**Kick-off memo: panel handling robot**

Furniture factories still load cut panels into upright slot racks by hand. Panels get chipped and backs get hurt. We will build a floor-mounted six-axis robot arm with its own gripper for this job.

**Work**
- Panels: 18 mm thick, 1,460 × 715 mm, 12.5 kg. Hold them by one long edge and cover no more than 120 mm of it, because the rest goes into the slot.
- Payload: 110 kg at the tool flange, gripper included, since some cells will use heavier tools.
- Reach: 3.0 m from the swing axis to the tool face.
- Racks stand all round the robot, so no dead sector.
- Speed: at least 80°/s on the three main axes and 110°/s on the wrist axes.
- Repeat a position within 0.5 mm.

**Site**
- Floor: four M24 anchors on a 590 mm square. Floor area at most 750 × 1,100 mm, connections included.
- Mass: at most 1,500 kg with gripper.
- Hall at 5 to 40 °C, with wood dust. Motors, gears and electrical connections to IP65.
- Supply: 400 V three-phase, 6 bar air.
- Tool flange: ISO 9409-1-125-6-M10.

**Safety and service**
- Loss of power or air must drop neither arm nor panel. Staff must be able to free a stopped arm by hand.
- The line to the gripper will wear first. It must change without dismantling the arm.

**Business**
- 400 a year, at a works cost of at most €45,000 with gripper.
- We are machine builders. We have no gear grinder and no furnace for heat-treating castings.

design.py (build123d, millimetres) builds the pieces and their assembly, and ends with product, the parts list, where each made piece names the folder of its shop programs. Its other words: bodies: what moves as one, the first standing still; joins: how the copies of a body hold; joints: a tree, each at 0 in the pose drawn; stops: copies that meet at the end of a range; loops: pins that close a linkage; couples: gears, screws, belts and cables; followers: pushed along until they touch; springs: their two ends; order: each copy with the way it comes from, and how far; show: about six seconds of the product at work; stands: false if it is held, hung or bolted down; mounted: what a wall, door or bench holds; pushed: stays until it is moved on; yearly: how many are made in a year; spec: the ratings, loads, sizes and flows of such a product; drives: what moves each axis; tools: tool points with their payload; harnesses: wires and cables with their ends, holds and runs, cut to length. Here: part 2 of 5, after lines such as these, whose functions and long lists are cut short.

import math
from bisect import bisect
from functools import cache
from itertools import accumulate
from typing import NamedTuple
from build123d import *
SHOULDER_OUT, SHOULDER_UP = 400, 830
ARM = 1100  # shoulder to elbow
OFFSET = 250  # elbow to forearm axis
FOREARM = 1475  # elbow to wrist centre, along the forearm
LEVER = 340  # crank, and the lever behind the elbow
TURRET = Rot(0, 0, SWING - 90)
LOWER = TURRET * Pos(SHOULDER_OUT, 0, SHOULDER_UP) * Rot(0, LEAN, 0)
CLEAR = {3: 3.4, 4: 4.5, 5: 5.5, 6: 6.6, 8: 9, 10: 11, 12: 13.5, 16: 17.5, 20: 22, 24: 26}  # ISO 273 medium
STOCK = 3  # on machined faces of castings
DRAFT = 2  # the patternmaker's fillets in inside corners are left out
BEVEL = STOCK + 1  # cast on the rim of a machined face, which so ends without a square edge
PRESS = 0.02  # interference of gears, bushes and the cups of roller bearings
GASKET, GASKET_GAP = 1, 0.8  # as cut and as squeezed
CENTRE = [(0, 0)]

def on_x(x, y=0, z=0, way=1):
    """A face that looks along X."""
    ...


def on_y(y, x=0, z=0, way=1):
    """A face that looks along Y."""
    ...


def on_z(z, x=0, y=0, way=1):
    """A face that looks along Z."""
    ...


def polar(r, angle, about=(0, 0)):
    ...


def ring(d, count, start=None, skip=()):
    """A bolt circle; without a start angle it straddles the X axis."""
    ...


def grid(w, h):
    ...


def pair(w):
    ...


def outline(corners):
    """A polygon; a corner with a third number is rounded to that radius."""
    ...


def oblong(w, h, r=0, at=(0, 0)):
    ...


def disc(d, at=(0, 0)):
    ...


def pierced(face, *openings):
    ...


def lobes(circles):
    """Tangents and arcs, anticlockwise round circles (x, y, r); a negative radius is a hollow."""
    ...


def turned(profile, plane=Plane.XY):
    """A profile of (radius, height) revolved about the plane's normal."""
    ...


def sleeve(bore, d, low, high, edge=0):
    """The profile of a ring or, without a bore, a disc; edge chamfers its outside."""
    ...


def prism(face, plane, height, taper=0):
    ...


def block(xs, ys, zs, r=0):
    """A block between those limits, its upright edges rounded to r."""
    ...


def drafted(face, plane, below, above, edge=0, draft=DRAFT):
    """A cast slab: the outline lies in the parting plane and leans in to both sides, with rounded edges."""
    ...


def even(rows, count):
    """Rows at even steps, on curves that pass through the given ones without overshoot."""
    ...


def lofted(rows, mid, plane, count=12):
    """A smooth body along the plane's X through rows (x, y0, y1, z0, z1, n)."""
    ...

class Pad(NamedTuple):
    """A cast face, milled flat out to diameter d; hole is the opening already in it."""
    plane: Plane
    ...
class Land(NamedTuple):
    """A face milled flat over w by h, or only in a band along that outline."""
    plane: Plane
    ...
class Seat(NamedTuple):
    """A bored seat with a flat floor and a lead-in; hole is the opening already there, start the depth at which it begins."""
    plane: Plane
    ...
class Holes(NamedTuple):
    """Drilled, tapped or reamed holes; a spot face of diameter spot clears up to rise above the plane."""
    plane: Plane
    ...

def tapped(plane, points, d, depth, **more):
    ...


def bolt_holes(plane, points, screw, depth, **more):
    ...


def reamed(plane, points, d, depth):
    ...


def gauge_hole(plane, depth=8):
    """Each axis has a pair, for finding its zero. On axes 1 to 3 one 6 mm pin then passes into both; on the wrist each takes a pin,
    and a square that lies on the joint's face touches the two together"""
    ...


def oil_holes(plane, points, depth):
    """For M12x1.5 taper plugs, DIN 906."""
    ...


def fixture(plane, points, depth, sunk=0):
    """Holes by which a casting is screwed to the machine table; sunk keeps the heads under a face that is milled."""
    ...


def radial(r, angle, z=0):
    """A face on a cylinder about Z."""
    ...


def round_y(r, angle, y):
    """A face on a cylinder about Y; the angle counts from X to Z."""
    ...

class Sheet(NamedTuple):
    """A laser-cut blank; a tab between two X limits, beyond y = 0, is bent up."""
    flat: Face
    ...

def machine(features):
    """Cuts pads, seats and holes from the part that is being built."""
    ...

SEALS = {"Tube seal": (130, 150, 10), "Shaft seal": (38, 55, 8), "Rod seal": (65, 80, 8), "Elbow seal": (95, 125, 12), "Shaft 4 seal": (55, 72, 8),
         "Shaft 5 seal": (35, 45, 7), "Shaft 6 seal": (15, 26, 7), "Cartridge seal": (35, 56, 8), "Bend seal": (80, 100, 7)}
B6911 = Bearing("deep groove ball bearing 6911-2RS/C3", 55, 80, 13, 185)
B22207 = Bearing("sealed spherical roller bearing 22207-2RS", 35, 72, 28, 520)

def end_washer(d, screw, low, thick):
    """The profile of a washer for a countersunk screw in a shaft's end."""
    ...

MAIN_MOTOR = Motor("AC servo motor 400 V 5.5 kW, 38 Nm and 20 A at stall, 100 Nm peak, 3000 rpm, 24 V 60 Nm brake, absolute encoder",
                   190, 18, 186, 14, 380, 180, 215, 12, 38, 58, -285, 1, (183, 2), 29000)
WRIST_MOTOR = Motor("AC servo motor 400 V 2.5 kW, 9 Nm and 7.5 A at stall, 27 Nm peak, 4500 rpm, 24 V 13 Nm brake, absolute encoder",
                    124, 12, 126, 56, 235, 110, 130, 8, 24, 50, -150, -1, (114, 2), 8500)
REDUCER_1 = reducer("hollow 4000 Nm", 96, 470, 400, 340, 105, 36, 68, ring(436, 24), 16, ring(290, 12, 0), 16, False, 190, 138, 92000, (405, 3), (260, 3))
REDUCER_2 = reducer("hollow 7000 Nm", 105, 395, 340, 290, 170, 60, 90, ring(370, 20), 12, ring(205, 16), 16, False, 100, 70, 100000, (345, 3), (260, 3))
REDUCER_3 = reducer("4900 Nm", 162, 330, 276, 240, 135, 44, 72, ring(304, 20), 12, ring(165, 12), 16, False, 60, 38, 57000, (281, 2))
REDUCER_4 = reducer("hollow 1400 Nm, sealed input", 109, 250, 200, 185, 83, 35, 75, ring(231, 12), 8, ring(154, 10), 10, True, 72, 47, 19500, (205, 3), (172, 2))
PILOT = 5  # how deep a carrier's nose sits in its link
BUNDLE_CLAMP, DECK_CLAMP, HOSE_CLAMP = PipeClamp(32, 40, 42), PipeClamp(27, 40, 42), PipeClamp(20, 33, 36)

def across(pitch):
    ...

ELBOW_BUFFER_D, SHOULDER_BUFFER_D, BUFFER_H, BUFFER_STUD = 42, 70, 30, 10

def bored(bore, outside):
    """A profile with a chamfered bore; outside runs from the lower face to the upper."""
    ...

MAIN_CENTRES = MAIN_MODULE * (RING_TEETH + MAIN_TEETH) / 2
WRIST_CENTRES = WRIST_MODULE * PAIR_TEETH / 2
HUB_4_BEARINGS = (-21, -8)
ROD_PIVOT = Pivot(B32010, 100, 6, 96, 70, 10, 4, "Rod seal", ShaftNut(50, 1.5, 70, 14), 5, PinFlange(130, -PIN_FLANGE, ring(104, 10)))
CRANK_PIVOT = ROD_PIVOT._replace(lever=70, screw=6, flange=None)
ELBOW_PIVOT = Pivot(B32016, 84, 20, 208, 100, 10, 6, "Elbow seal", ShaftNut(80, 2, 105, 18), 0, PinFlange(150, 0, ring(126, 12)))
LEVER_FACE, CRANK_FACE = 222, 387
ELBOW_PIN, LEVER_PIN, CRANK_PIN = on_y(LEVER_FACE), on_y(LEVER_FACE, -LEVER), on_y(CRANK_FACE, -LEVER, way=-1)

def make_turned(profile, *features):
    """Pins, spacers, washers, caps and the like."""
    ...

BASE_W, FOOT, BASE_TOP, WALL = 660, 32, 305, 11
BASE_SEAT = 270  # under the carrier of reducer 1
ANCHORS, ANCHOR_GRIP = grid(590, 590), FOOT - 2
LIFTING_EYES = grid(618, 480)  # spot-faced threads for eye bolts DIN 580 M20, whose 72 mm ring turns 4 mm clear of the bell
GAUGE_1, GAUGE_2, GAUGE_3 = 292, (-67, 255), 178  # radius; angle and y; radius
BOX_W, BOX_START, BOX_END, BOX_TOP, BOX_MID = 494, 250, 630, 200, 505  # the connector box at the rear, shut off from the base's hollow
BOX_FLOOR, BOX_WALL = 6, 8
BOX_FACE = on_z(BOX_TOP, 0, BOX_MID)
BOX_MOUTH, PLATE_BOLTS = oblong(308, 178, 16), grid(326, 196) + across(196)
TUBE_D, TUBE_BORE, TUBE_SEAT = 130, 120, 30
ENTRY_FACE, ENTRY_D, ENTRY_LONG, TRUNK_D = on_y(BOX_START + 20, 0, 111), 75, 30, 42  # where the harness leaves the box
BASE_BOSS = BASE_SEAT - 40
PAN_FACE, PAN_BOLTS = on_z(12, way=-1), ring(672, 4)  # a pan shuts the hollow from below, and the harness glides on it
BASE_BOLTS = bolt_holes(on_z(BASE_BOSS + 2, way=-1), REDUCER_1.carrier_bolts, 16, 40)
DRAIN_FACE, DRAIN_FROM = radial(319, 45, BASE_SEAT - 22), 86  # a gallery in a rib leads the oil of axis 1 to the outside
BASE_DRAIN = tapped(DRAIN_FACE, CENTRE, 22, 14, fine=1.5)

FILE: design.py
# The stop of axis 1: the turret's lug pushes a slider along a bar, and meets a ring buffer 1 degree past either end of the swing. Stretched out with
# 110 kg at 100 degrees a second, arm and rotor bring 4.9 kJ, and a motor that still drives adds 2.5 kJ within its current limit. The ring can take 8.3 kJ, at 95 kN in 15 degrees.
# A wall ties the two ears, and the connector box is wide enough to carry them
STOP_BAR_AT, STOP_BAR_D, SLIDER_W, SLIDER_DEEP, SLIDER_ENDS, LUG_W = (344, 245), 40, 50, 60, (-38, 59), 44
EAR_T, EAR_SPAN, EAR_TOP, EAR_WALL, EAR_PLAY = 30, (306, 392), 277, 10, 0.2
SLIDER_TRAVEL = (LUG_W + SLIDER_W) / 2 + 6
STOP_RING = (STOP_BAR_D, 68, 125)
EAR_AT = SLIDER_TRAVEL + SLIDER_W / 2 + STOP_RING[2]
SLIDER_BORE = Holes(on_z(SLIDER_W / 2), CENTRE, STOP_BAR_D + 0.5, SLIDER_W)
STOP_BAR = sleeve(0, STOP_BAR_D, -EAR_AT - EAR_T, EAR_AT + EAR_T, 1)
EAR_TAPS = tapped(on_z(EAR_TOP, 0, STOP_BAR_AT[0]), pair(2 * EAR_AT + EAR_T), 8, 15)
BASE_FIXTURE = fixture(on_z(BASE_SEAT + PILOT), ring(510, 8), 18)
BASE_FEATURES = [
    Land(on_z(0, way=-1), BASE_W + 10, BASE_W + 10, 100),
    Land(on_z(0, 0, (BOX_END + BOX_START) / 2, -1), BOX_W + 10, BOX_END - BOX_START + 10, 40),
    *(Seat(Plane(place), 26, 2, lead=0) for place in BASE_BOLTS.places(2)),
    Seat(on_z(BASE_SEAT + PILOT), REDUCER_1.carrier, PILOT, TUBE_BORE),
    Seat(on_z(BASE_SEAT), TUBE_D, TUBE_SEAT, TUBE_BORE),
    Land(on_z(BOX_TOP, 0, (EAR_SPAN[1] + BOX_END) / 2), BOX_W + 10, BOX_END - EAR_SPAN[1], 50),
    *(Land(on_z(BOX_TOP + 7, x, STOP_BAR_AT[0] - 12), 22, 100, 0, EAR_TOP - BOX_TOP - 7) for x, _ in pair(2 * EAR_AT + EAR_PLAY - 22)),  # the ears' faces
    *(Pad(on_z(ANCHOR_GRIP, x, y), d, 0, 2) for spots, d in ((ANCHORS, 52), (LIFTING_EYES, 44)) for x, y in spots),
    *(Seat(on_z(0, x, y, -1), CLEAR[24], FOOT + 1) for x, y in ANCHORS),
    tapped(BOX_FACE, PLATE_BOLTS, 6, 11),
]
BASE_DRILLED = [BASE_BOLTS, Holes(on_z(BASE_SEAT), [polar(DRAIN_FROM, 45)], 12, 20), Holes(DRAIN_FACE, CENTRE, 20, 240, point=118), BASE_DRAIN,
                *(Holes(on_x(side * (EAR_AT + EAR_T + 2), *STOP_BAR_AT, side), CENTRE, SLIDER_BORE.d, EAR_T + 4) for side in (1, -1)), EAR_TAPS,
                tapped(on_z(ANCHOR_GRIP), LIFTING_EYES, 20, ANCHOR_GRIP + 5), tapped(PAN_FACE, PAN_BOLTS, 6, 12), gauge_hole(on_z(BASE_TOP, *polar(GAUGE_1, 135)))]


def bell(wall, low, high):
    with BuildPart() as p:
        loft([on_z(low) * oblong(644 - 2 * wall, 644 - 2 * wall, 215 - wall), on_z(high) * oblong(604 - 2 * wall, 604 - 2 * wall, 296 - wall)])
    return p.part


def connector_box(wall, low, high):
    return drafted(oblong(BOX_W - 2 * wall, BOX_END - BOX_START - 2 * wall, 36 - wall, (0, (BOX_END + BOX_START) / 2)), on_z(low), 0, high - low, 5)


def ears_outline():
    """With a relief in each corner, in which the cutter runs out."""
    (front, rear), inner, outer, wall = EAR_SPAN, EAR_AT - 2, EAR_AT + EAR_T, EAR_SPAN[1] - EAR_WALL
    half = [(inner + 7, wall, 4), (inner, wall - 15, 8), (inner, front, 6), (outer, front, 6), (outer, rear, 6)]
    return outline(half + [(-x, y, r) for x, y, r in reversed(half)])


@cache
def base_body():
    with BuildPart() as p:
        add(bell(0, -STOCK, BASE_TOP))
        fillet(p.faces().sort_by(Axis.Z)[-1].edges(), 8)
        add(drafted(oblong(BASE_W, BASE_W, 45), on_z(-STOCK), 0, FOOT + STOCK, 6))
        add(connector_box(0, -STOCK, BOX_TOP + STOCK))
        add(drafted(oblong(30, 44, 6, (303, 0)), on_z(BASE_SEAT - 55).rotated((0, 0, 45)), 0, 55, 4, 1))  # round the drain plug
        add(drafted(ears_outline(), on_z(BOX_TOP - 1), 0, EAR_TOP - BOX_TOP + 1, 2, 1))
        add(turned([(0, BASE_SEAT + PILOT), (282, BASE_SEAT + PILOT, 8), (286, BASE_TOP + 1), (0, BASE_TOP + 1)]), mode=Mode.SUBTRACT)
    return p.part


@cache
def base_room():
    with BuildPart() as p:
        add(bell(WALL, -STOCK - 1, BASE_SEAT - 10))
        add(turned([(0, BASE_BOSS), (170, BASE_BOSS, 10), (195, BASE_SEAT), (0, BASE_SEAT)]), mode=Mode.SUBTRACT)
        with PolarLocations(345, 4, 45):  # lugs for the pan
            add(drafted(oblong(42, 24, 10), PAN_FACE, 22, 0), mode=Mode.SUBTRACT)
        with PolarLocations(250, 4, 45):  # ribs
            add(drafted(oblong(300, 18, 6), on_z(BASE_SEAT), 110, 0), mode=Mode.SUBTRACT)
        add(drafted(oblong(240, 42, 6, (240, 0)), on_z(BASE_SEAT).rotated((0, 0, 45)), 42, 0, 6), mode=Mode.SUBTRACT)
        add(connector_box(0, BOX_FLOOR, BOX_TOP - 16 + BOX_WALL), mode=Mode.SUBTRACT)
        add([connector_box(WALL, -STOCK - 1, BOX_FLOOR), connector_box(BOX_WALL + 1, BOX_FLOOR + BOX_WALL, BOX_TOP - 16)])
        add(turned(sleeve(0, ENTRY_D + 24, -ENTRY_LONG, 0), ENTRY_FACE), mode=Mode.SUBTRACT)
        add(turned(sleeve(0, ENTRY_D, -ENTRY_LONG, 0), ENTRY_FACE))
        add(turned([(0, 200), (TUBE_BORE / 2 + 37, 200), (TUBE_BORE / 2 + 1, BASE_BOSS + 6),  # flared, so that the harness does not chafe
                    (TUBE_BORE / 2 - 1, BASE_SEAT + 25), (0, BASE_SEAT + 25)]))
        add(drafted(BOX_MOUTH, BOX_FACE.offset(-20), 0, 40))
    return p.part


def make_base():
    with BuildPart() as p:
        add(base_body())
        add(base_room(), mode=Mode.SUBTRACT)
        machine(BASE_FIXTURE + BASE_FEATURES + BASE_DRILLED)
    return p.part


def make_stop_slider():
    with BuildPart() as p:
        add(block((-SLIDER_DEEP / 2, SLIDER_DEEP / 2), SLIDER_ENDS, (-SLIDER_W / 2, SLIDER_W / 2)))
        machine([SLIDER_BORE])
    return p.part


# ---------------------------------------------------------------- turret

RING_R, RING_LOW, DECK = 312, 312, 458
TURRET_SEAT = BASE_SEAT + REDUCER_1.back
GEAR_ROOF = 428
GEAR_NOOKS = [(-80, -150, 26), (80, -150, 26), (92, -80, 26), (-92, -80, 26)]  # cored out beside the mesh, so that the wall stays even
CHEEK_LEFT, CHEEK_RIGHT, DRUM_R = -40, 120, 208
MOTOR_2_X, MOTOR_2_Z = polar(MAIN_CENTRES, 200, (SHOULDER_OUT, SHOULDER_UP))  # behind motor 3
MOTOR_FACES = [on_z(DECK - STOCK, 0, -MAIN_CENTRES), on_y(CHEEK_LEFT, MOTOR_2_X, MOTOR_2_Z, -1), on_y(CHEEK_LEFT, SHOULDER_OUT, SHOULDER_UP, -1)]
DRUM, GEAR_LOBE = on_y(0, SHOULDER_OUT, SHOULDER_UP), on_y(0, MOTOR_2_X, MOTOR_2_Z)
UPRIGHT = Plane((0, 0, 0), (0, 0, 1), (0, 1, 0))  # rows: z, x from and to, y from and to, fullness
LEG_ROWS = [(366, 112, 292, -95, 150, 3), (430, 126, 302, -70, 138, 3.5), (520, 148, 372, -48, 120, 4), (620, 184, 482, -38, 116, 4), (730, 244, 560, -34, 112, 4)]
LEG_WINDOW = on_y(0, 262, 525)
BALANCER_Y, BALANCER_SPAN, BALANCER_DROP, HEEL = 145, 790, 13, 255
TRUNNION_X, TRUNNION_Z = polar(BALANCER_SPAN, 180 + BALANCER_DROP, (SHOULDER_OUT, SHOULDER_UP))
SHELF, BRACKET_SPAN, BRACKET_BOLTS = 398, 222, 116
SHELF_FACE = on_z(SHELF, TRUNNION_X, BALANCER_Y)
DECK_BOLTS, SHELF_BOLTS = [(-105, -20), (-135, 35), (-70, 122)], [(-200, 250), (-115, 250), (-160, 215)]
TRAY_CLAMPS = [(-250, 215, 118), (-180, 412, -5), (50, 420, 38)]  # x, y and heading of the clamps on the cable tray
# A horn under the drum carries the buffers of axis 2, which the arm's front and its heel meet just past the ends of the range. Stretched out with
# 110 kg at 90 degrees a second, arm and rotor bring 3.1 kJ; a buffer takes 3.2 kJ at 154 kN, and so not the 2.1 kJ that a motor which still drives can add
HORN_LONG, HORN_T, HORN_DRAFT = 266, 72, 1
HORN_FLANKS = [(Plane(Pos(DRUM.origin) * round_y(-r - BUFFER_H, angle, 0).location * Rot(0, HORN_DRAFT, 0)), spot)
               for r, angle, spot in ((183, 84, (226, -150)), (142, 142 + BALANCER_DROP, (200, 214)))]
HORN_WEB = [(152, 128), (160, 262, 10), (50, 285, 20), (15, 195)]  # ties it to the drum: forward and down from the axis
HORN_CORE, HORN_POCKET = (112, 272, 22), [(112, 272, 25), (118, 208, 14)]  # both are cored out: forward, down and radius
HORN_GAUGE = Plane(Pos(DRUM.origin) * round_y(352, *GAUGE_2).location)
TURRET_PLUGS = [oil_holes(on_z(DECK), [(-105, -75)], DECK - GEAR_ROOF + 4), oil_holes(MOTOR_FACES[2].offset(STOCK), [(30, 162), (30, -162)], 42)]
TURRET_EARTH = on_z(DECK, -150, -40)
LEG_HOLES = [(200, 504), (224, 560), (262, 604), (315, 600), (360, 575)]  # close round the window, where the flanks are flattest
TURRET_FIXTURE = fixture(on_z(400), [polar(275, a) for a in (48, 73, 98, 202, 228, 312, 338)], 45) + fixture(on_y(-65, way=-1), LEG_HOLES, 70)
LEG_FIXTURE = fixture(on_y(135), [(x, -z) for x, z in LEG_HOLES], 70)
LUG_LOW = 286
LUG = [(352, -320), (352, -LUG_LOW, 3), (316, -LUG_LOW, 3), (316, -320)]  # the stop of axis 1 is cast on, under a buttress
LUG_BUTTRESS, BUTTRESS_W = [(290, -381), (354, -334, 10), (354, -RING_LOW), (290, -RING_LOW)], 100
TURRET_FLAT = Land(on_z(SHOULDER_UP + DRUM_R - 2, SHOULDER_OUT, 40), 100, 186, 0, 4)  # it stands on this while its underside is milled
TURRET_FEATURES = [
    Pad(on_z(TURRET_SEAT, way=-1), 490, REDUCER_1.spigot - 8),
    Seat(on_z(TURRET_SEAT, way=-1), REDUCER_1.spigot, 39, REDUCER_1.spigot - 8),
    tapped(on_z(TURRET_SEAT, way=-1), REDUCER_1.case_bolts, 16, 26),
    Seat(on_z(GEAR_ROOF, way=-1), TUBE_D + 20, 10, TUBE_D + 10),
    Pad(DRUM.offset(CHEEK_RIGHT), 2 * DRUM_R + 4, REDUCER_2.spigot - 8),
    Seat(DRUM.offset(CHEEK_RIGHT), REDUCER_2.spigot, 40, REDUCER_2.spigot - 8),
    tapped(DRUM.offset(CHEEK_RIGHT), REDUCER_2.case_bolts, 12, 23),
    *(f for face in MOTOR_FACES for f in (Pad(face, 270, 170), Seat(face, MAIN_MOTOR.pilot, 6, 170), tapped(face, MAIN_MOTOR.bolts(), 12, 20))),
    *(Land(on_z(SHELF, TRUNNION_X, BALANCER_Y + y), 200, 40, 0, 8) for _, y in across(BRACKET_SPAN)),
    Land(on_z(SHELF - 35, TRUNNION_X - 103, 30), 22, 140, 0, 43),  # takes off the gate
    Land(on_z(SHELF, -190, 245), 210, 150, 0, 9), tapped(on_z(SHELF), SHELF_BOLTS, 8, 18),
    Holes(on_z(SHELF, *TRAY_CLAMPS[0][:2]), ring(DECK_CLAMP.pitch, 2, TRAY_CLAMPS[0][2] + 90), 8, 5),  # room for the tips of the clamp's screws
    tapped(SHELF_FACE, grid(BRACKET_BOLTS, BRACKET_SPAN), 12, 38),
]
RING_GAUGE = gauge_hole(on_z(377, *polar(GAUGE_1, 225)), 44)._replace(spot=10)  # spot-faced, as it starts on the ring's rounded shoulder
TURRET_DRILLED = [*TURRET_PLUGS, tapped(on_z(DECK), DECK_BOLTS, 8, 16), tapped(TURRET_EARTH, CENTRE, 6, 12),
                  tapped(on_x(329, 0, 430), CENTRE, 16, 30), *(tapped(flank, [spot], 10, 14) for flank, spot in HORN_FLANKS),
                  RING_GAUGE, Holes(HORN_GAUGE, CENTRE, 12, 60, point=118), gauge_hole(HORN_GAUGE.offset(-60), 45)]


def horn_outline():
    front, rear = ([flank.from_local_coords((0, along + side * (SHOULDER_BUFFER_D / 2 + 2), -deep)) for side, deep in ends]
                   for (flank, (_, along)), ends in zip(HORN_FLANKS, ([(-1, HORN_T), (-1, 0), (1, 0)], [(-1, 0), (1, 0), (1, HORN_T)])))
    return outline([(v.X, -v.Z, *[8] * (k not in (2, 3))) for k, v in enumerate(reversed(front + rear))])


@cache
def turret_body():
    left, right = CHEEK_LEFT - STOCK, CHEEK_RIGHT + STOCK
    with BuildPart() as p:
        add(turned([(0, RING_LOW), (RING_R, RING_LOW), (RING_R, 346, 6), (300, 350), (298, 380, 10), (256, 383, 10), (242, 398, 8), (0, 406)]))
        add(drafted(lobes([(0, 0, 180), (-72, -280, 42), (72, -280, 42)]), on_z(RING_LOW), 0, DECK - RING_LOW, 8, 3))
        add(drafted(oblong(130, 120, 10), on_y(-310, 0, 380, -1), 0, 13))  # rating plate pad
        add(lofted(LEG_ROWS, 0, UPRIGHT, 9))
        add(turned([(0, left), (DRUM_R - 2, left, 16), (DRUM_R + 2, 0), (DRUM_R - 1, right), (0, right)], DRUM))
        add(turned([(0, left), (136, left, 5), (138, 0), (112, 66, 16), (0, 66)], GEAR_LOBE))
        add(drafted(oblong(370, 42, 8, (TRUNNION_X + 92, -SHELF + 13)), on_y(0), 16, RING_R + 1, 0, 1))  # shelf for the balancer
        add(drafted(outline([(270, -476), (332, -470, 20), (322, -384, 8), (270, -372)]), on_y(0), 28, 28, 5))  # lifting boss
        add([drafted(outline(corners), on_y(0), wide / 2, wide / 2) for corners, wide in ((LUG_BUTTRESS, BUTTRESS_W), (LUG, LUG_W))])
        add(drafted(horn_outline(), on_y(0), 0, HORN_LONG, 0, HORN_DRAFT))
        add(drafted(outline(HORN_WEB), DRUM, 0, CHEEK_RIGHT - 4))
    return p.part


@cache
def turret_rooms():
    """Round reducer 1 and its gears; round the gears of axis 2; inside the leg; inside the horn."""
    face, spigot, cheek = TURRET_SEAT - STOCK, REDUCER_1.spigot / 2 - STOCK, REDUCER_2.spigot / 2 - STOCK
    with BuildPart() as under:
        add(turned([(0, 300), (296, 300), (296, 334), (284, 340), (282, 364, 6), (248, 364, 4), (240, face), (spigot, face), (spigot, 380), (150, 380),
                    (150, GEAR_ROOF, 8), (TUBE_D / 2 + 5, GEAR_ROOF), (TUBE_D / 2 + 5, DECK + 10), (0, DECK + 10)]))
        add(turned([(0, -77), (86, -77, 5), (86, 13), (0, 13)], MOTOR_FACES[0]))
        add(drafted(lobes(GEAR_NOOKS), on_z(GEAR_ROOF - 51), 0, 45, 8))
    with BuildPart() as gears:
        add(turned([(0, -80), (84, -80), (86, -12), (190, -12, 10), (190, 80, 8), (cheek, 88), (cheek, 123), (cheek - 2, 170), (0, 170)], DRUM))
        add(turned([(0, -80), (84, -80), (86, -10), (96, -10), (92, 48, 8), (0, 48)], GEAR_LOBE))
    with BuildPart() as leg:
        add(lofted([(z, a + 18, b - 18, c + 17, d - 17, n) for z, a, b, c, d, n in even(LEG_ROWS, 10)][1:-1], 0, UPRIGHT, 8))
        add([turned(sleeve(0, 2 * DRUM_R - 6, -100, 200), DRUM), turned(sleeve(0, 236, -100, 200), GEAR_LOBE), turned(sleeve(0, 340, 300, 448))], mode=Mode.SUBTRACT)
        add(drafted(lobes([(-16, 16, 36), (16, -16, 40)]), LEG_WINDOW, 110, 180))
    with BuildPart() as horn:
        add(drafted(lobes(HORN_POCKET), DRUM, 30, CHEEK_RIGHT - 35))
        add(drafted(disc(2 * HORN_CORE[2], HORN_CORE[:2]), DRUM, 0, HORN_LONG + 30, 0, HORN_DRAFT))
    return under.part, gears.part, leg.part, horn.part


def make_turret():
    with BuildPart() as p:
        add(turret_body())
        add(turret_rooms(), mode=Mode.SUBTRACT)
        machine([*TURRET_FIXTURE, *LEG_FIXTURE, TURRET_FLAT, *TURRET_FEATURES, *TURRET_DRILLED])
    return p.part


TUBE_FOOT, TUBE_LOW, TUBE_HIGH = TUBE_D + 0.08, BASE_SEAT - TUBE_SEAT, DECK - 3  # ground, and pressed in oil-tight
CABLE_TUBE = [(TUBE_BORE / 2 + 1, TUBE_LOW), (TUBE_D / 2 - 1, TUBE_LOW), (TUBE_FOOT / 2, TUBE_LOW + 3), (TUBE_FOOT / 2, BASE_SEAT), (TUBE_D / 2, BASE_SEAT),
              (TUBE_D / 2, TUBE_HIGH - 4), (TUBE_D / 2 - 1.5, TUBE_HIGH), (TUBE_BORE / 2 + 2, TUBE_HIGH), (TUBE_BORE / 2, TUBE_HIGH - 6), (TUBE_BORE / 2, TUBE_LOW + 3)]


# ---------------------------------------------------------------- lower arm

ARM_PARTING, ARM_WALL, ARM_BACK, BUFFER_PAD = 300, 10, -22, 2
ARM_ROWS = [(25, -130, 185, 174, 372, 5), (190, -58, 191, 152, 375, 4.5), (300, ARM_BACK, 194, 122, 388, 4), (420, ARM_BACK, 194, 130, 422, 4),
            (660, ARM_BACK, 180, 190, 448, 4), (800, ARM_BACK, 160, 226, 450, 4), (940, -58, 130, 246, 448, 4.5), (1095, -97, 98, 250, 443, 5)]
HUB_R, HUB_LEFT, HUB_RIGHT, TOP_R = 190, 168, 382, 102
HUB_RIM, CRANK_IN = 378, 384  # the crank sweeps over the hub, and both faces are milled
ARM_SEAT = CHEEK_RIGHT + REDUCER_2.back
HUB_WEB, HUB_FLANGE = 238, 320
CRANK_SEAT = HUB_FLANGE + REDUCER_3.back
HEEL_X, HEEL_Z = polar(HEEL, 180 + BALANCER_DROP)
HEEL_WIDE, HEEL_PIN_D = 50, B22207.bore
HEEL_FACE = on_y(HUB_LEFT, HEEL_X, HEEL_Z, -1)
ARM_WINDOWS = [(82, 450), (68, 760)]  # core prints in the inner flank
CLAMP_PITCH = 88
ARM_CLAMPS = [Plane((50, 454, z), (0, 0, 1), (0, 1, 0)) for z in (500, 800)]
# The rod's eyes meet the buffers of axis 3. With 110 kg the upper arm brings 1.2 kJ, which one takes at 55 kN while the brake stops the rotor
BUFFER_FACES = [on_x(ARM_BACK - BUFFER_PAD, ARM_PARTING, z, -1) for z in (324, ARM - 324)]
ARM_BOLTS = bolt_holes(on_y(HUB_WEB), REDUCER_2.carrier_bolts, 16, 30)
ARM_FIXTURE = fixture(on_y(470), [(x + dx, -z + dz) for x, z in ARM_WINDOWS for dx, dz in ((-34, 20), (34, 20), (0, -40))], 75)
ARM_FEATURES = [
    Seat(on_y(ARM_SEAT - PILOT, way=-1), REDUCER_2.carrier, PILOT, 130),
    Pad(on_y(HUB_RIM), 2 * HUB_R + 4, REDUCER_3.flange, HUB_RIGHT - HUB_RIM),
    Pad(on_y(HUB_FLANGE), REDUCER_3.flange + 4, REDUCER_3.spigot - 8),
    Seat(on_y(HUB_FLANGE), REDUCER_3.spigot, 34, REDUCER_3.spigot - 8),
    tapped(on_y(HUB_FLANGE), REDUCER_3.case_bolts, 12, 20),
    Seat(on_y(ARM_SEAT + 4, way=-1), 55, 10, 46),
    *ELBOW_PIVOT.eye_features(on_y(LEVER_FACE, 0, ARM), 2 * TOP_R + 2),
    Land(on_y(122.6, 81, 330, -1), 130, 160, 0, 0.8),  # it lies on this for the second set-up
    Pad(HEEL_FACE, 90), Seat(HEEL_FACE, HEEL_PIN_D, HEEL_WIDE + 1), Pad(on_y(HUB_LEFT + HEEL_WIDE, HEEL_X, HEEL_Z), 52),
    Holes(on_y(HUB_WEB + STOCK), REDUCER_2.carrier_bolts, 26, STOCK),
]
ARM_PLUGS = [oil_holes(round_y(HUB_R + 1, angle, 266), CENTRE, 24) for angle in (150, 280)]
ARM_VENT = oil_holes(on_x(TOP_R, ARM_PARTING, ARM), CENTRE, 48)  # for the grease room between the elbow's bearings
ARM_DRILLED = [ARM_BOLTS, *ARM_PLUGS, ARM_VENT, *(tapped(face, across(CLAMP_PITCH), 8, 18) for face in ARM_CLAMPS), *(tapped(face, CENTRE, 10, 18) for face in BUFFER_FACES),
               gauge_hole(round_y(HUB_R, *GAUGE_2), 10), gauge_hole(on_y(HUB_RIM, -GAUGE_3)),
               tapped(on_z(ARM + TOP_R, 0, 330), CENTRE, 16, 28)]  # for a lifting eye


def heel_outline(grow=0):
    return lobes([(-60, 10, 120 + grow), (HEEL_X, -HEEL_Z, 42 + grow)])


@cache
def arm_body():
    near, far = LEVER_FACE + ELBOW_PIVOT.gap - STOCK, LEVER_FACE + ELBOW_PIVOT.top + STOCK
    with BuildPart() as p:
        add(lofted(ARM_ROWS, ARM_PARTING, UPRIGHT, 16))
        add(turned([(0, 90), (DRUM_R + 14, 90), (DRUM_R + 4, HUB_LEFT + 0.5, 8), (0, HUB_LEFT + 0.5)], on_y(0)), mode=Mode.SUBTRACT)
        add(turned([(0, HUB_LEFT), (HUB_R - 3, HUB_LEFT, 4), (HUB_R + 1, ARM_PARTING), (HUB_R - 3, HUB_RIGHT, 5), (0, HUB_RIGHT)], on_y(0)))
        add(turned([(0, near), (TOP_R - 2, near), (TOP_R, ARM_PARTING), (TOP_R - 5, far, 10), (0, far)], on_y(0, 0, ARM)))
        add(drafted(heel_outline(), on_y(HUB_LEFT + HEEL_WIDE + STOCK), HEEL_WIDE + 2 * STOCK, 0))
        for face in ARM_CLAMPS:
            add(drafted(oblong(58, 128, 16), face.offset(-70), 0, 70, 4, 4))
        for x, y, z in (face.origin for face in BUFFER_FACES):
            add(drafted(oblong(10, ELBOW_BUFFER_D + 2), on_y(y, x + 5, z), ELBOW_BUFFER_D / 2 + 1, ELBOW_BUFFER_D / 2 + 1, 0, 1))
        add(turned([(0, 150), (176, 150), (174, ARM_SEAT - PILOT, 2), (72, ARM_SEAT - PILOT), (68, ARM_SEAT + 4), (0, ARM_SEAT + 4)], on_y(0)), mode=Mode.SUBTRACT)
    return p.part


@cache
def arm_rooms():
    """Inside the shank; round reducer 3; between the elbow bearings."""
    spigot, web, flange = REDUCER_3.spigot / 2 - STOCK, HUB_WEB + STOCK, HUB_FLANGE + STOCK
    with BuildPart() as shank:
        add(lofted([(z, a + ARM_WALL, b - ARM_WALL, c + ARM_WALL, d - ARM_WALL, n) for z, a, b, c, d, n in even(ARM_ROWS, 16)][1:-1], ARM_PARTING, UPRIGHT, 14))
        add(turned([(0, 90), (DRUM_R + 26, 90), (DRUM_R + 16, 182), (HUB_R - 2, 184), (HUB_R - 2, 500), (0, 500)], on_y(0)), mode=Mode.SUBTRACT)
        add(turned(sleeve(0, 2 * TOP_R - 30, 200, 500), on_y(0, 0, ARM)), mode=Mode.SUBTRACT)
        add([drafted(oblong(58, 128, 16), face, 32, 0) for face in ARM_CLAMPS], mode=Mode.SUBTRACT)
        add(arm_windows())
    hub = turned([(0, 180), (22, 180), (23, web), (173, web, 8), (173, 286, 8), (spigot, 288), (spigot, flange), (171, flange, 4), (171, HUB_RIGHT),
                  (169, 430), (0, 430)], on_y(0))
    return shank.part, hub, eye_room(ELBOW_PIVOT, on_y(LEVER_FACE, 0, ARM))


def arm_windows():
    return [prism(lobes([(0, -16, 50), (0, 16, 50)]), on_y(ARM_PARTING - 10, x, z, -1), 220, DRAFT) for x, z in ARM_WINDOWS]


def cored_hole(plane, d, low, high):
    """A round core between two cast faces, with a tapered print at each end."""
    return turned([(0, low - 30), (d / 2 - 2, low - 30), (d / 2, low), (d / 2, high), (d / 2 - 2, high + 30), (0, high + 30)], plane)


def eye_room(pivot, plane):
    return cored_hole(plane, pivot.bearing.d - 9, pivot.gap - STOCK, pivot.top + STOCK)


def make_lower_arm():
    with BuildPart() as p:
        add(arm_body())
        add(arm_rooms(), mode=Mode.SUBTRACT)
        machine(ARM_FIXTURE + ARM_FEATURES + ARM_DRILLED)
    return p.part


# ---------------------------------------------------------------- crank and parallel rod

CRANK_R, EYE_R, CRANK_OUT, CRANK_WEB = 136, 60, 436, 416
CRANK_BOLTS = bolt_holes(on_y(CRANK_WEB), REDUCER_3.carrier_bolts, 16, 26, spot=26, rise=STOCK)
HUB_CAP_BOLTS = ring(236, 4)
CRANK_FIXTURE = fixture(on_y(CRANK_OUT), [(-170, -30), (-170, 30), (-245, 0), (-100, -100), (-100, 100)], 55)
CRANK_HUB = on_y(CRANK_SEAT - PILOT, way=-1)  # set back from the lever's face, to turn clear of the reducer's case
CRANK_FEATURES = [
    Land(on_y(CRANK_IN, (CRANK_R - LEVER - EYE_R) / 2, way=-1), CRANK_R + LEVER + EYE_R + 10, 2 * CRANK_R + 6, 0, STOCK),
    Pad(CRANK_HUB, REDUCER_3.spigot + 20, stock=CRANK_SEAT - PILOT - CRANK_IN), Seat(CRANK_HUB, REDUCER_3.carrier, PILOT),
    CRANK_BOLTS, tapped(on_y(CRANK_OUT), HUB_CAP_BOLTS, 5, 12), *CRANK_PIVOT.lever_features(CRANK_PIN, 130),
]
CRANK_GAUGE = gauge_hole(on_y(CRANK_OUT - 29, -GAUGE_3), 24)
HUB_CAP = Sheet(pierced(disc(252), *(disc(CLEAR[5], at) for at in HUB_CAP_BOLTS)), 3)


@cache
def crank_body():
    low, top = CRANK_IN - STOCK, CRANK_FACE + CRANK_PIVOT.lever + STOCK
    with BuildPart() as p:
        add(drafted(lobes([(0, 0, CRANK_R), (-LEVER, 0, EYE_R + 2)]), on_y(low), 0, CRANK_OUT - low, 6))
        add(turned([(0, CRANK_OUT - 10), (EYE_R - 1, CRANK_OUT - 10), (EYE_R - 2, top, 4), (0, top)], on_y(0, -LEVER)))
        add(turned([(0, CRANK_WEB + STOCK), (101, CRANK_WEB + STOCK, 4), (103, top), (0, top)], on_y(0)), mode=Mode.SUBTRACT)
        add(drafted(lobes([(-150, -58, 20), (-150, 58, 20), (-250, 36, 20), (-250, -36, 20)]), on_y(CRANK_OUT + 1), 30, 0, 6), mode=Mode.SUBTRACT)
    return p.part


def crank_room():
    return cored_hole(CRANK_PIN, CRANK_PIVOT.shank - 8, -CRANK_PIVOT.lever - STOCK, CRANK_FACE - CRANK_IN + STOCK)


def make_crank():
    with BuildPart() as p:
        add(crank_body())
        add(crank_room(), mode=Mode.SUBTRACT)
        machine([*CRANK_FIXTURE, *CRANK_FEATURES, CRANK_GAUGE])
    return p.part


# The rod is bowed to pass the shoulder hub when the arm stretches out, and is a deep I-beam to be stiff there (100 MPa at 79 kN)
ROD_PARTING, ROD_WEB, ROD_FLANGE = 304, 14, 25
ROD_ROWS = [(5, -48, 40, 290, 376, 4), (130, -154, -44, 282, 350, 5), (320, -248, -99, 277, 339, 6), (560, -230, -83, 276, 336, 6),
            (800, -158, -40, 274, 332, 6), (970, -80, 0, 254, 320, 5), (1095, -44, 40, 232, 320, 4)]
ROD_EYES = [on_y(CRANK_FACE, way=-1), on_y(LEVER_FACE, 0, ARM)]
ROD_FIXTURE = [f for z, a, b, c, d, _ in ROD_ROWS[1:-1] for f in fixture(on_y(d + 1), [((a + b) / 2, -z)], d - c + 3)]
ROD_FEATURES = [f for eye in ROD_EYES for f in ROD_PIVOT.eye_features(eye, 2 * EYE_R + 4)]


@cache
def rod_body():
    with BuildPart() as p:
        add(lofted(ROD_ROWS, ROD_PARTING, UPRIGHT, 14))
        rows = list(even(ROD_ROWS, 14))[2:-2]
        blends = [12, *[60] * (len(rows) - 2), 12]
        pocket = outline([(a + ROD_FLANGE, -z, r) for (z, a, *_), r in zip(rows, blends)] + [(b - ROD_FLANGE, -z, r) for (z, _, b, *_), r in zip(rows[::-1], blends)])
        add([drafted(pocket, on_y(ROD_PARTING + 50), 50 - ROD_WEB / 2, 0, 5), drafted(pocket, on_y(ROD_PARTING - 50), 0, 50 - ROD_WEB / 2, 5)], mode=Mode.SUBTRACT)
        for eye in ROD_EYES:
            low, high = ROD_PIVOT.gap - STOCK, ROD_PIVOT.top + STOCK
            rims = sleeve(0, 2 * EYE_R - 6, low, high, BEVEL)
            add(turned([*rims[:3], (EYE_R, abs(ROD_PARTING - eye.origin.Y)), *rims[3:]], eye))
    return p.part


def make_rod():
    with BuildPart() as p:
        add(rod_body())
        add([eye_room(ROD_PIVOT, eye) for eye in ROD_EYES], mode=Mode.SUBTRACT)
        machine(ROD_FIXTURE + ROD_FEATURES)
    return p.part


# ---------------------------------------------------------------- balancer: Z runs from the trunnions to the heel pin

class Spring(NamedTuple):
    d: float
    wire: float
    coils: int
    free: float


CAN_D, CAN_BORE, CAN_REAR, CAN_FRONT = 194, 178, -575, 360
HEAD_AT, PISTON_ROD_D, PISTON_ROD_LONG = 327, 32, 955
EYE_SHANK, EYE_WIDE = 90, 34
OUTER_SPRING, INNER_SPRING = Spring(172, 21, 18, 900), Spring(124, 16, 25, 890)
HEEL_POINT = (TURRET.inverse() * LOWER * Pos(HEEL_X, BALANCER_Y, HEEL_Z)).position
TRUNNION_POINT = Vector(TRUNNION_X, BALANCER_Y, TRUNNION_Z)
EYE_AT = (HEEL_POINT - TRUNNION_POINT).length
PISTON_AT = EYE_AT - EYE_SHANK - PISTON_ROD_LONG
SPRING_FITTED = HEAD_AT - PISTON_AT
CAN = TURRET * Pos(TRUNNION_POINT) * Rot(0, math.degrees(math.atan2(HEEL_POINT.X - TRUNNION_X, HEEL_POINT.Z - TRUNNION_Z)), 0)
TRUNNION_FACES = [radial(CAN_D / 2, angle) for angle in (90, 270)]
LID_FACES = [radial(CAN_D / 2, angle, CAN_REAR + 12) for angle in range(0, 360, 90)]
CAN_SEATS = [Seat(face, 40, 12, lead=0) for face in TRUNNION_FACES]
CAN_HOLES = [bolt_holes(face, CENTRE, 6, 10) for face in LID_FACES]
LID_R = CAN_BORE / 2 - 0.2
LID_VENT = oil_holes(on_z(CAN_REAR - 18, way=-1), CENTRE, 22)  # a jack screw in place of the breather takes the spring off the heel pin
LID_TAPS = [LID_VENT, *(tapped(face.offset(LID_R - CAN_D / 2), CENTRE, 6, 15) for face in LID_FACES)]
SPRING_BORE = INNER_SPRING.d - 2 * INNER_SPRING.wire
CAN_HEAD = bored(40 - PRESS, [(SPRING_BORE / 2 - 4, HEAD_AT - 14), (SPRING_BORE / 2 - 1, HEAD_AT - 10), (SPRING_BORE / 2 - 1, HEAD_AT),
                              (LID_R - 1, HEAD_AT), (LID_R, HEAD_AT + 1), (LID_R, HEAD_AT + 22), (36, HEAD_AT + 22), (32, HEAD_AT + 30)])

# The can guides the outer spring, and a tube on the piston the inner one. That leaves 3.7 coil diameters of it free at most; it takes 5.2 to buckle
GUIDE_BORE, GUIDE_LONG, GUIDE_SEAT = 70, 460, 40
SPRING_GUIDE = [(GUIDE_BORE / 2, 0), (SPRING_BORE / 2 - 1, 0), (SPRING_BORE / 2 - 1, GUIDE_LONG - 16), (SPRING_BORE / 2 - 5, GUIDE_LONG), (GUIDE_BORE / 2, GUIDE_LONG)]
GUIDE_HOLES = [bolt_holes(radial(GUIDE_BORE / 2 + 3, angle, GUIDE_SEAT / 2), CENTRE, 5, 5, spot=10, rise=7) for angle in (0, 180)]
GUIDE_TAPS = [tapped(holes.plane.offset(-3), CENTRE, 5, 11) for holes in GUIDE_HOLES]
CAN_LID = [(0, CAN_REAR - 18), (20, CAN_REAR - 18), (60, CAN_REAR - 6),
           (CAN_D / 2 - 3, CAN_REAR - 6), (CAN_D / 2, CAN_REAR - 3), (CAN_D / 2, CAN_REAR), (LID_R, CAN_REAR), (LID_R, CAN_REAR + 21),
           (LID_R - 1, CAN_REAR + 22), (LID_R - 12, CAN_REAR + 22), (LID_R - 12, CAN_REAR), (0, CAN_REAR)]
TRUNNION = [(0, -7), (19, -7), (19.9, -6), (19.9, 0), (28, 0), (28, 3.5), (17.45, 3.5), (17.45, 24), (16.5, 25), (0, 25)]
BAND_D, BAND_WIDE = CAN_BORE - 3.4, 12
PISTON = [(CLEAR[16] / 2, -22), (CAN_BORE / 2 - 2, -22), (CAN_BORE / 2 - 1, -21), (CAN_BORE / 2 - 1, 0), (GUIDE_BORE / 2 - 0.2, 0),
          (GUIDE_BORE / 2 - 0.2, GUIDE_SEAT - 2), (GUIDE_BORE / 2 - 2, GUIDE_SEAT), (PISTON_ROD_D / 2 + 1, GUIDE_SEAT),
          (PISTON_ROD_D / 2 + 0.05, GUIDE_SEAT - 1), (PISTON_ROD_D / 2 + 0.05, 0), (CLEAR[16] / 2, 0)]
BAND_AT = -17
PISTON_VENTS = Holes(on_z(GUIDE_SEAT), ring(50, 4), 10, GUIDE_SEAT + 23)
STUD_D, STUD_LONG, STUD_RELIEF = 20, 36, (16, 6)
PISTON_ROD = [*sleeve(0, PISTON_ROD_D, 0, PISTON_ROD_LONG, 1)[:-1], (STUD_D / 2, PISTON_ROD_LONG), (STUD_D / 2, PISTON_ROD_LONG + STUD_LONG - 2),
              (STUD_D / 2 - 2, PISTON_ROD_LONG + STUD_LONG), (0, PISTON_ROD_LONG + STUD_LONG)]
PISTON_ROD_TAP = tapped(on_z(0, way=-1), CENTRE, 16, 32)
EYE_OUTLINE = lobes([(0, 0, 47), (16, EYE_SHANK - 6, 6), (-16, EYE_SHANK - 6, 6)])
EYE_FEATURES = [Seat(on_y(EYE_WIDE / 2), B22207.d - 7, EYE_WIDE + 0.5, lead=0), Seat(on_y(EYE_WIDE / 2), B22207.seat, (EYE_WIDE + B22207.width) / 2, B22207.d - 7),
                tapped(on_z(-EYE_SHANK, way=-1), CENTRE, STUD_D, STUD_LONG + 4)]
HEEL_GAP = HUB_LEFT - BALANCER_Y - B22207.width / 2
HEEL_STACK, HEEL_WASHER_T = HEEL_GAP + B22207.width, 6
HEEL_END = HEEL_STACK - 1  # the pin ends short, so that its end screw clamps heel, spacer and inner ring between machined faces
HEEL_PIN = [(0, -HEEL_WIDE - 6), (22, -HEEL_WIDE - 6), (23, -HEEL_WIDE - 5), (23, -HEEL_WIDE), (HEEL_PIN_D / 2 - 0.01, -HEEL_WIDE),
            (HEEL_PIN_D / 2 - 0.01, HEEL_END - 1), (HEEL_PIN_D / 2 - 1, HEEL_END), (0, HEEL_END)]
HEEL_TAP = tapped(on_z(HEEL_END), CENTRE, 8, 21)
HEEL_WASHER = end_washer(45, HEEL_TAP.d, HEEL_STACK, HEEL_WASHER_T)
HEEL_SPACER = bored(HEEL_PIN_D + 0.2, sleeve(0, 45, 0, HEEL_GAP, 0.5)[1:-1])
BRACKET_T, BRACKET_FOOT, BRACKET_HIGH = 20, 30, TRUNNION_Z - SHELF
BRACKET_FEATURES = [Land(on_y(-BRACKET_HIGH, 0, BRACKET_T / 2, -1), 164, 40, 0, 1), Seat(on_z(BRACKET_T), 39 - PRESS, BRACKET_T + 0.5, 34),
                    bolt_holes(on_y(-BRACKET_HIGH, 0, BRACKET_T / 2, -1), pair(BRACKET_BOLTS), 12, BRACKET_FOOT)]


def make_spring(s):
    return make_turned(sleeve(s.d - 2 * s.wire, s.d, 0, SPRING_FITTED))


def trunnion_blank():
    low, foot = -BRACKET_HIGH - 1, BRACKET_FOOT - BRACKET_HIGH
    plate = outline([(-74, low), (74, low), (74, foot, 4), (44, foot, 4), (36, 42, 32), (-36, 42, 32), (-44, foot, 4), (-74, foot, 4)])
    return Sheet(pierced(plate, disc(34), lobes([(0, foot + 90, 14), (0, -70, 14)])), BRACKET_T)


def make_trunnion_bracket():
    with BuildPart() as p:
        add(trunnion_blank().solid())
        machine(BRACKET_FEATURES)
    return p.part


def make_grooved(profile, d, low, width, *features):
    """A turned piece with a groove down to diameter d."""
    with BuildPart() as p:
        add(make_turned(profile, *features))
        add(turned(sleeve(d, d + 12, low, low + width)), mode=Mode.SUBTRACT)
    return p.part


def make_pin(pivot):
    return make_grooved(pivot.pin(), *pivot.relief(), pivot.pin_holes())


def make_rod_eye():
    with BuildPart() as p:
        with BuildSketch(on_y(0)):
            add(EYE_OUTLINE)
        extrude(amount=EYE_WIDE / 2, both=True)
        machine(EYE_FEATURES)
    return p.part


# ---------------------------------------------------------------- elbow housing and motor plate

CASE_R, CASE_LOBE, CASE_DRAFT, CASE_LONG, CASE_WALL, PLATE_T = 132, 58, 1.5, 120, 36, 25
BOSS_R, BOSS_WALL, BOSS_LEFT, NECK_T, LEVER_EYE_R, LEVER_POCKET = 115, 20, 20, 45, 68, 86
SADDLE_T, SADDLE_RIGHT, GUSSET_LEFT = 108, 154, 112  # the gear case sits on the boss with nearly all its length, and is tied to the lever
SADDLE_POCKET = [(80, 122, 20), (115, 198, 10)]  # y, z and radius of its ends
CASE_RIBS, RIB_T = [(-32, 110), (-78, 150)], 14  # across the top: x and width
CASE_RIM, PINION_WAY = CASE_R + 7, 92
WRIST_MOTORS_AT = [polar(WRIST_CENTRES, angle) for angle in (30, 150, 270)]  # axes 4, 5 and 6
CASE_FRONT, CASE_REAR = on_x(0, 0, OFFSET), on_x(-CASE_LONG, 0, OFFSET, -1)
CASE_BOLTS = [polar(114, -angle - aside) for angle in (90, 210, 330) for aside in (-20, 20)]
DOWEL_ANGLES = (-90, -210)  # a round dowel and a diamond pin
CASE_DOWELS = [polar(110, angle) for angle in DOWEL_ANGLES]
ROOT_BOLTS = ring(228, 12)
NECK_BOLTS = [(178, -148), (196, -200)]
ELBOW_FIXTURE = fixture(on_y(LEVER_FACE - LEVER_POCKET), [(-235, 0), (-155, -20), (-155, 20)], 26) + fixture(on_y(LEVER_FACE + STOCK), [polar(85, 40), polar(85, -40)], 42)
ELBOW_FEATURES = [
    Pad(CASE_FRONT, 2 * CASE_R + 6, 62), Seat(CASE_FRONT, B6911.seat, -HUB_4_BEARINGS[0], 62), tapped(CASE_FRONT, ROOT_BOLTS, 10, 26),
    Seat(CASE_FRONT, SEALS["Shaft 4 seal"][1], CASE_WALL - 4, 62, -HUB_4_BEARINGS[0], 0.5),
    Pad(CASE_REAR, 300, 170), Seat(on_x(-CASE_LONG, 0, OFFSET - WRIST_CENTRES, -1), PINION_WAY, 30, 82, lead=0),
    tapped(CASE_REAR, CASE_BOLTS, 8, 18), reamed(CASE_REAR, CASE_DOWELS, 8, 12),
    *ELBOW_PIVOT.lever_features(ELBOW_PIN, 156), *ROD_PIVOT.lever_features(LEVER_PIN, 140, rear=7),
]
BOSS_FACE, BOSS_BOLTS = on_y(BOSS_LEFT, way=-1), ring(216, 4)
BOSS_COVER = Sheet(pierced(disc(2 * BOSS_R), oblong(200, 40, 0, (0, 117)), *(disc(CLEAR[5], at) for at in BOSS_BOLTS)), 3)
BOSS_VENT = oil_holes(round_y(BOSS_R, 20, 92), CENTRE, BOSS_WALL + 4)
VENT_CAP = [(0, -10), (6, -10), (6, 0), (20, 0), (20, 10, 4), (6, 10), (6, 13), (0, 13)]
ELBOW_DRILLED = [tapped(on_x(-NECK_T, way=-1), NECK_BOLTS, 10, 18), tapped(BOSS_FACE, BOSS_BOLTS, 5, 12), BOSS_VENT]


def trefoil(r, lobe):
    """A circle with a lobe round each wrist pinion."""
    return lobes([circle for at in WRIST_MOTORS_AT for circle in ((*at, lobe), (0, 0, r))])


def rib_outline(wide):
    return outline([(-wide / 2, 100), (wide / 2, 100), (wide / 2 - 6, CASE_R + 10, 16), (0, CASE_R + 22, 140), (6 - wide / 2, CASE_R + 10, 16)])


@cache
def elbow_body():
    right, eye_left = LEVER_FACE + STOCK, LEVER_FACE - ROD_PIVOT.lever - STOCK
    with BuildPart() as lever:
        add(prism(lobes([(0, 0, 88), (-LEVER, 0, LEVER_EYE_R)]), on_y(right, way=-1), 130))
        add(prism(outline([(100, eye_left - 11), (100, right), (-LEVER - 70, right), (-LEVER - 70, eye_left)]), on_z(-100), 200), mode=Mode.INTERSECT)
        fillet(lever.faces().sort_by(Axis.Y)[0].edges(), 5)
    with BuildPart() as gusset:
        add(drafted(oblong(SADDLE_RIGHT - GUSSET_LEFT, 400, 0, ((SADDLE_RIGHT + GUSSET_LEFT) / 2 - 1, 0)), on_x(0), 260, 0))
        add(prism(outline([(-90, -62), (-90, -190), (-126, -100, 70), (-250, -70), (-250, -62)]), on_y(0), right), mode=Mode.INTERSECT)
    with BuildPart() as p:
        add(drafted(trefoil(CASE_R, CASE_LOBE), CASE_FRONT, CASE_LONG + STOCK, STOCK, 0, CASE_DRAFT))
        add(drafted(trefoil(CASE_RIM, 62), CASE_FRONT, 38, 0, 4))
        add(drafted(trefoil(CASE_R + 4.5, 60), CASE_FRONT, 84, 0, 3, CASE_DRAFT))
        add(turned([(0, BOSS_LEFT), (BOSS_R, BOSS_LEFT), (BOSS_R, right, 8), (0, right)], on_y(0)))
        add(drafted(outline([(60, 40), (right - 2, 40), (right - 2, 246, 24), (100, 290), (60, 290)]), on_x(0), NECK_T, STOCK))
        add(drafted(outline([(BOSS_LEFT + 1, 10), (SADDLE_RIGHT, 10), (SADDLE_RIGHT, 230, 30), (110, 280), (BOSS_LEFT + 1, 280)]), on_x(0), SADDLE_T, 0, 8))
        for x, wide in CASE_RIBS:
            add(drafted(rib_outline(wide), CASE_FRONT.offset(x), RIB_T, 0, 4))
        add([lever.part, gusset.part])
        add(drafted(lobes(SADDLE_POCKET), on_x(-CASE_LONG - STOCK), 0, CASE_LONG + STOCK - CASE_WALL, 6), mode=Mode.SUBTRACT)
        add(prism(trefoil(94, 43), CASE_FRONT.offset(-CASE_LONG - STOCK), CASE_LONG + STOCK - CASE_WALL, DRAFT), mode=Mode.SUBTRACT)
    return p.part


@cache
def elbow_rooms():
    """Inside the boss; in the lever; through the lever's eye; through the front wall."""
    back, bore, r = LEVER_FACE - ELBOW_PIVOT.lever - STOCK, ELBOW_PIVOT.shank / 2 - 4, BOSS_R - BOSS_WALL
    boss = turned([(0, 0), (r, 0), (r, 186, 7), (78, 186, 7), (76, back), (bore, back), (bore, LEVER_FACE + 20), (0, LEVER_FACE + 20)], on_y(0))
    pocket = drafted(lobes([(-160, 0, 48), (-222, 0, 42)]), on_y(LEVER_FACE + 10), LEVER_POCKET + 10, 0, 10)
    return boss, pocket, cored_hole(LEVER_PIN, ROD_PIVOT.shank - 8, -ROD_PIVOT.lever - 7, STOCK), cored_hole(CASE_FRONT, 64, -CASE_WALL, STOCK)


def make_elbow_housing():
    with BuildPart() as p:
        add(elbow_body())
        add(elbow_rooms(), mode=Mode.SUBTRACT)
        machine(ELBOW_FIXTURE + ELBOW_FEATURES + ELBOW_DRILLED)
    return p.part


PLATE_FACE = on_x(-CASE_LONG - PLATE_T, way=-1)
PLATE_OUTLINE = lobes([(-128, -96, 22), (128, -96, 22), (126, 20, 24), (100, 84, 24), (52, 134, 24), (-52, 134, 24), (-100, 84, 24), (-126, 20, 24)])
WRIST_MOTOR_FACES = [on_x(-CASE_LONG - PLATE_T, y, z, -1) for y, z in WRIST_MOTORS_AT]
PLATE_HOLES = bolt_holes(PLATE_FACE.offset(-9), CASE_BOLTS, 8, PLATE_T - 9, spot=15, rise=9)
PLATE_PLUGS = oil_holes(PLATE_FACE, [(-72, 38), (72, 38)], PLATE_T + 4)
PLATE_SEATS = [f for face in WRIST_MOTOR_FACES for f in (Seat(face, PINION_WAY, PLATE_T + 0.5, lead=0), Seat(face, WRIST_MOTOR.pilot, 5, PINION_WAY))]
PLATE_DRILLED = [PLATE_HOLES, PLATE_PLUGS, reamed(PLATE_FACE, CASE_DOWELS, 8, PLATE_T + 1), *(tapped(face, WRIST_MOTOR.bolts(), 8, 16) for face in WRIST_MOTOR_FACES)]


def plate_gasket():
    """Seen from behind, like the plate."""
    with BuildSketch() as s:
        add(trefoil(CASE_R - 4, 54), rotation=180)
        add(PLATE_OUTLINE, mode=Mode.INTERSECT)
        add(trefoil(95, PINION_WAY / 2), rotation=180, mode=Mode.SUBTRACT)
    return Sheet(pierced(s.sketch, *(disc(CLEAR[8], at) for at in CASE_BOLTS + CASE_DOWELS)), GASKET)


def make_motor_plate():
    with BuildPart() as p:
        with BuildSketch(PLATE_FACE):
            add(PLATE_OUTLINE)
        extrude(amount=-PLATE_T)
        machine(PLATE_SEATS + PLATE_DRILLED)
    return p.part


# ---------------------------------------------------------------- forearm and collar

FORE_END, ROOT_FLANGE, END_FLANGE, END_R, FORE_WALL = 1120, 20, 22, 124, 12
FORE_SKIN = [(82, 58, 50), (79, 150, 1500), (97, 780, 2000), (88, 935, 900)]  # radius, x, and the radius of the blend there
HOSE_FACE, STAND_OFF_FACE = on_z(98, 310), on_z(104, 860)
STAND_OFF_BOLTS = across(36)
ROOT_HOLES = bolt_holes(on_x(ROOT_FLANGE), ROOT_BOLTS, 10, ROOT_FLANGE)
END_HOLES = bolt_holes(on_x(FORE_END - END_FLANGE, way=-1), REDUCER_4.case_bolts, 8, END_FLANGE)
FORE_ENDS = [on_x(0, way=-1), on_x(FORE_END)]
BACK_FACE_D = 207  # the flanges are back-faced down to this
FORE_FIXTURE = [f for end in FORE_ENDS for f in fixture(end.offset(STOCK), ring(112, 8), 34, 19)]
FORE_PLAY = 0.1  # its seats are milled, and what enters them is bought; the drive tubes take up the offset
FORE_FEATURES = [*(Pad(end, 270, 70) for end in FORE_ENDS), Seat(FORE_ENDS[0], B6911.d + FORE_PLAY, HUB_4_BEARINGS[1] + B6911.width, 70),
                 Seat(FORE_ENDS[1], REDUCER_4.spigot + FORE_PLAY, 10, 70)]
FORE_DRILLED = [tapped(HOSE_FACE, across(HOSE_CLAMP.pitch), 6, 13), tapped(STAND_OFF_FACE, STAND_OFF_BOLTS, 8, 13), gauge_hole(on_z(-100, FORE_END - 45, way=-1))]


@cache
def forearm_body():
    root, flange, end = ROOT_FLANGE + STOCK, FORE_END - END_FLANGE - STOCK, FORE_END + STOCK
    neck = BACK_FACE_D / 2 + 0.5  # the back faces run out on the necks' slopes
    root_rim, end_rim = sleeve(0, 2 * CASE_R, -STOCK, root, BEVEL)[1:-1], sleeve(0, 2 * END_R, flange, end, BEVEL)[1:-1]
    with BuildPart() as p:
        add(turned([(0, -STOCK), *root_rim, (neck, root + 1.5), *FORE_SKIN, (91, 1000, 8), (98, 1008, 8),
                    (100, flange - 12, 20), (neck, flange - 1.5), *end_rim, (0, end)], on_x(0)))
        for face, w, h in ((HOSE_FACE, 50, 70), (STAND_OFF_FACE, 70, 84), (on_z(88, 135), 60, 84)):
            add(drafted(oblong(w, h, 14), face.offset(-32), 0, 32, 3, 8))
    return p.part


@cache
def forearm_room():
    return turned([(0, -20), (36, -20), (36, 26), (72, 26, 10), *((r - FORE_WALL, x) for r, x, _ in FORE_SKIN[1:]), (84, 1020), (84, FORE_END - 28, 12),
                   (40, FORE_END - 28), (40, FORE_END + 20), (0, FORE_END + 20)], on_x(0))


def make_forearm():
    with BuildPart() as p:
        add(forearm_body())
        add(forearm_room(), mode=Mode.SUBTRACT)
        add([turned(sleeve(BACK_FACE_D, 280, 0, 8), holes.plane) for holes in (ROOT_HOLES, END_HOLES)], mode=Mode.SUBTRACT)
        machine(FORE_FIXTURE + FORE_FEATURES + FORE_DRILLED + [ROOT_HOLES, END_HOLES])
    return p.part


COLLAR_D, COLLAR_LONG, COLLAR_BACK = 280, 72, 16
BLACK_COLLAR = bored(REDUCER_4.flange + 0.4, [(COLLAR_D / 2 - 4, 0), (COLLAR_D / 2, 4), (COLLAR_D / 2, 48), (COLLAR_D / 2 - 8, COLLAR_LONG)])
COLLAR_SCREWS_AT = [(angle, 36) for angle in (30, 150, 270)]
COLLAR_TAPS = [tapped(radial(COLLAR_D / 2, *at), CENTRE, 8, 20) for at in COLLAR_SCREWS_AT]


# ---------------------------------------------------------------- wrist

WRIST_SEAT = FORE_END + REDUCER_4.back - FOREARM
WRIST_REAR = on_x(WRIST_SEAT - PILOT, way=-1)
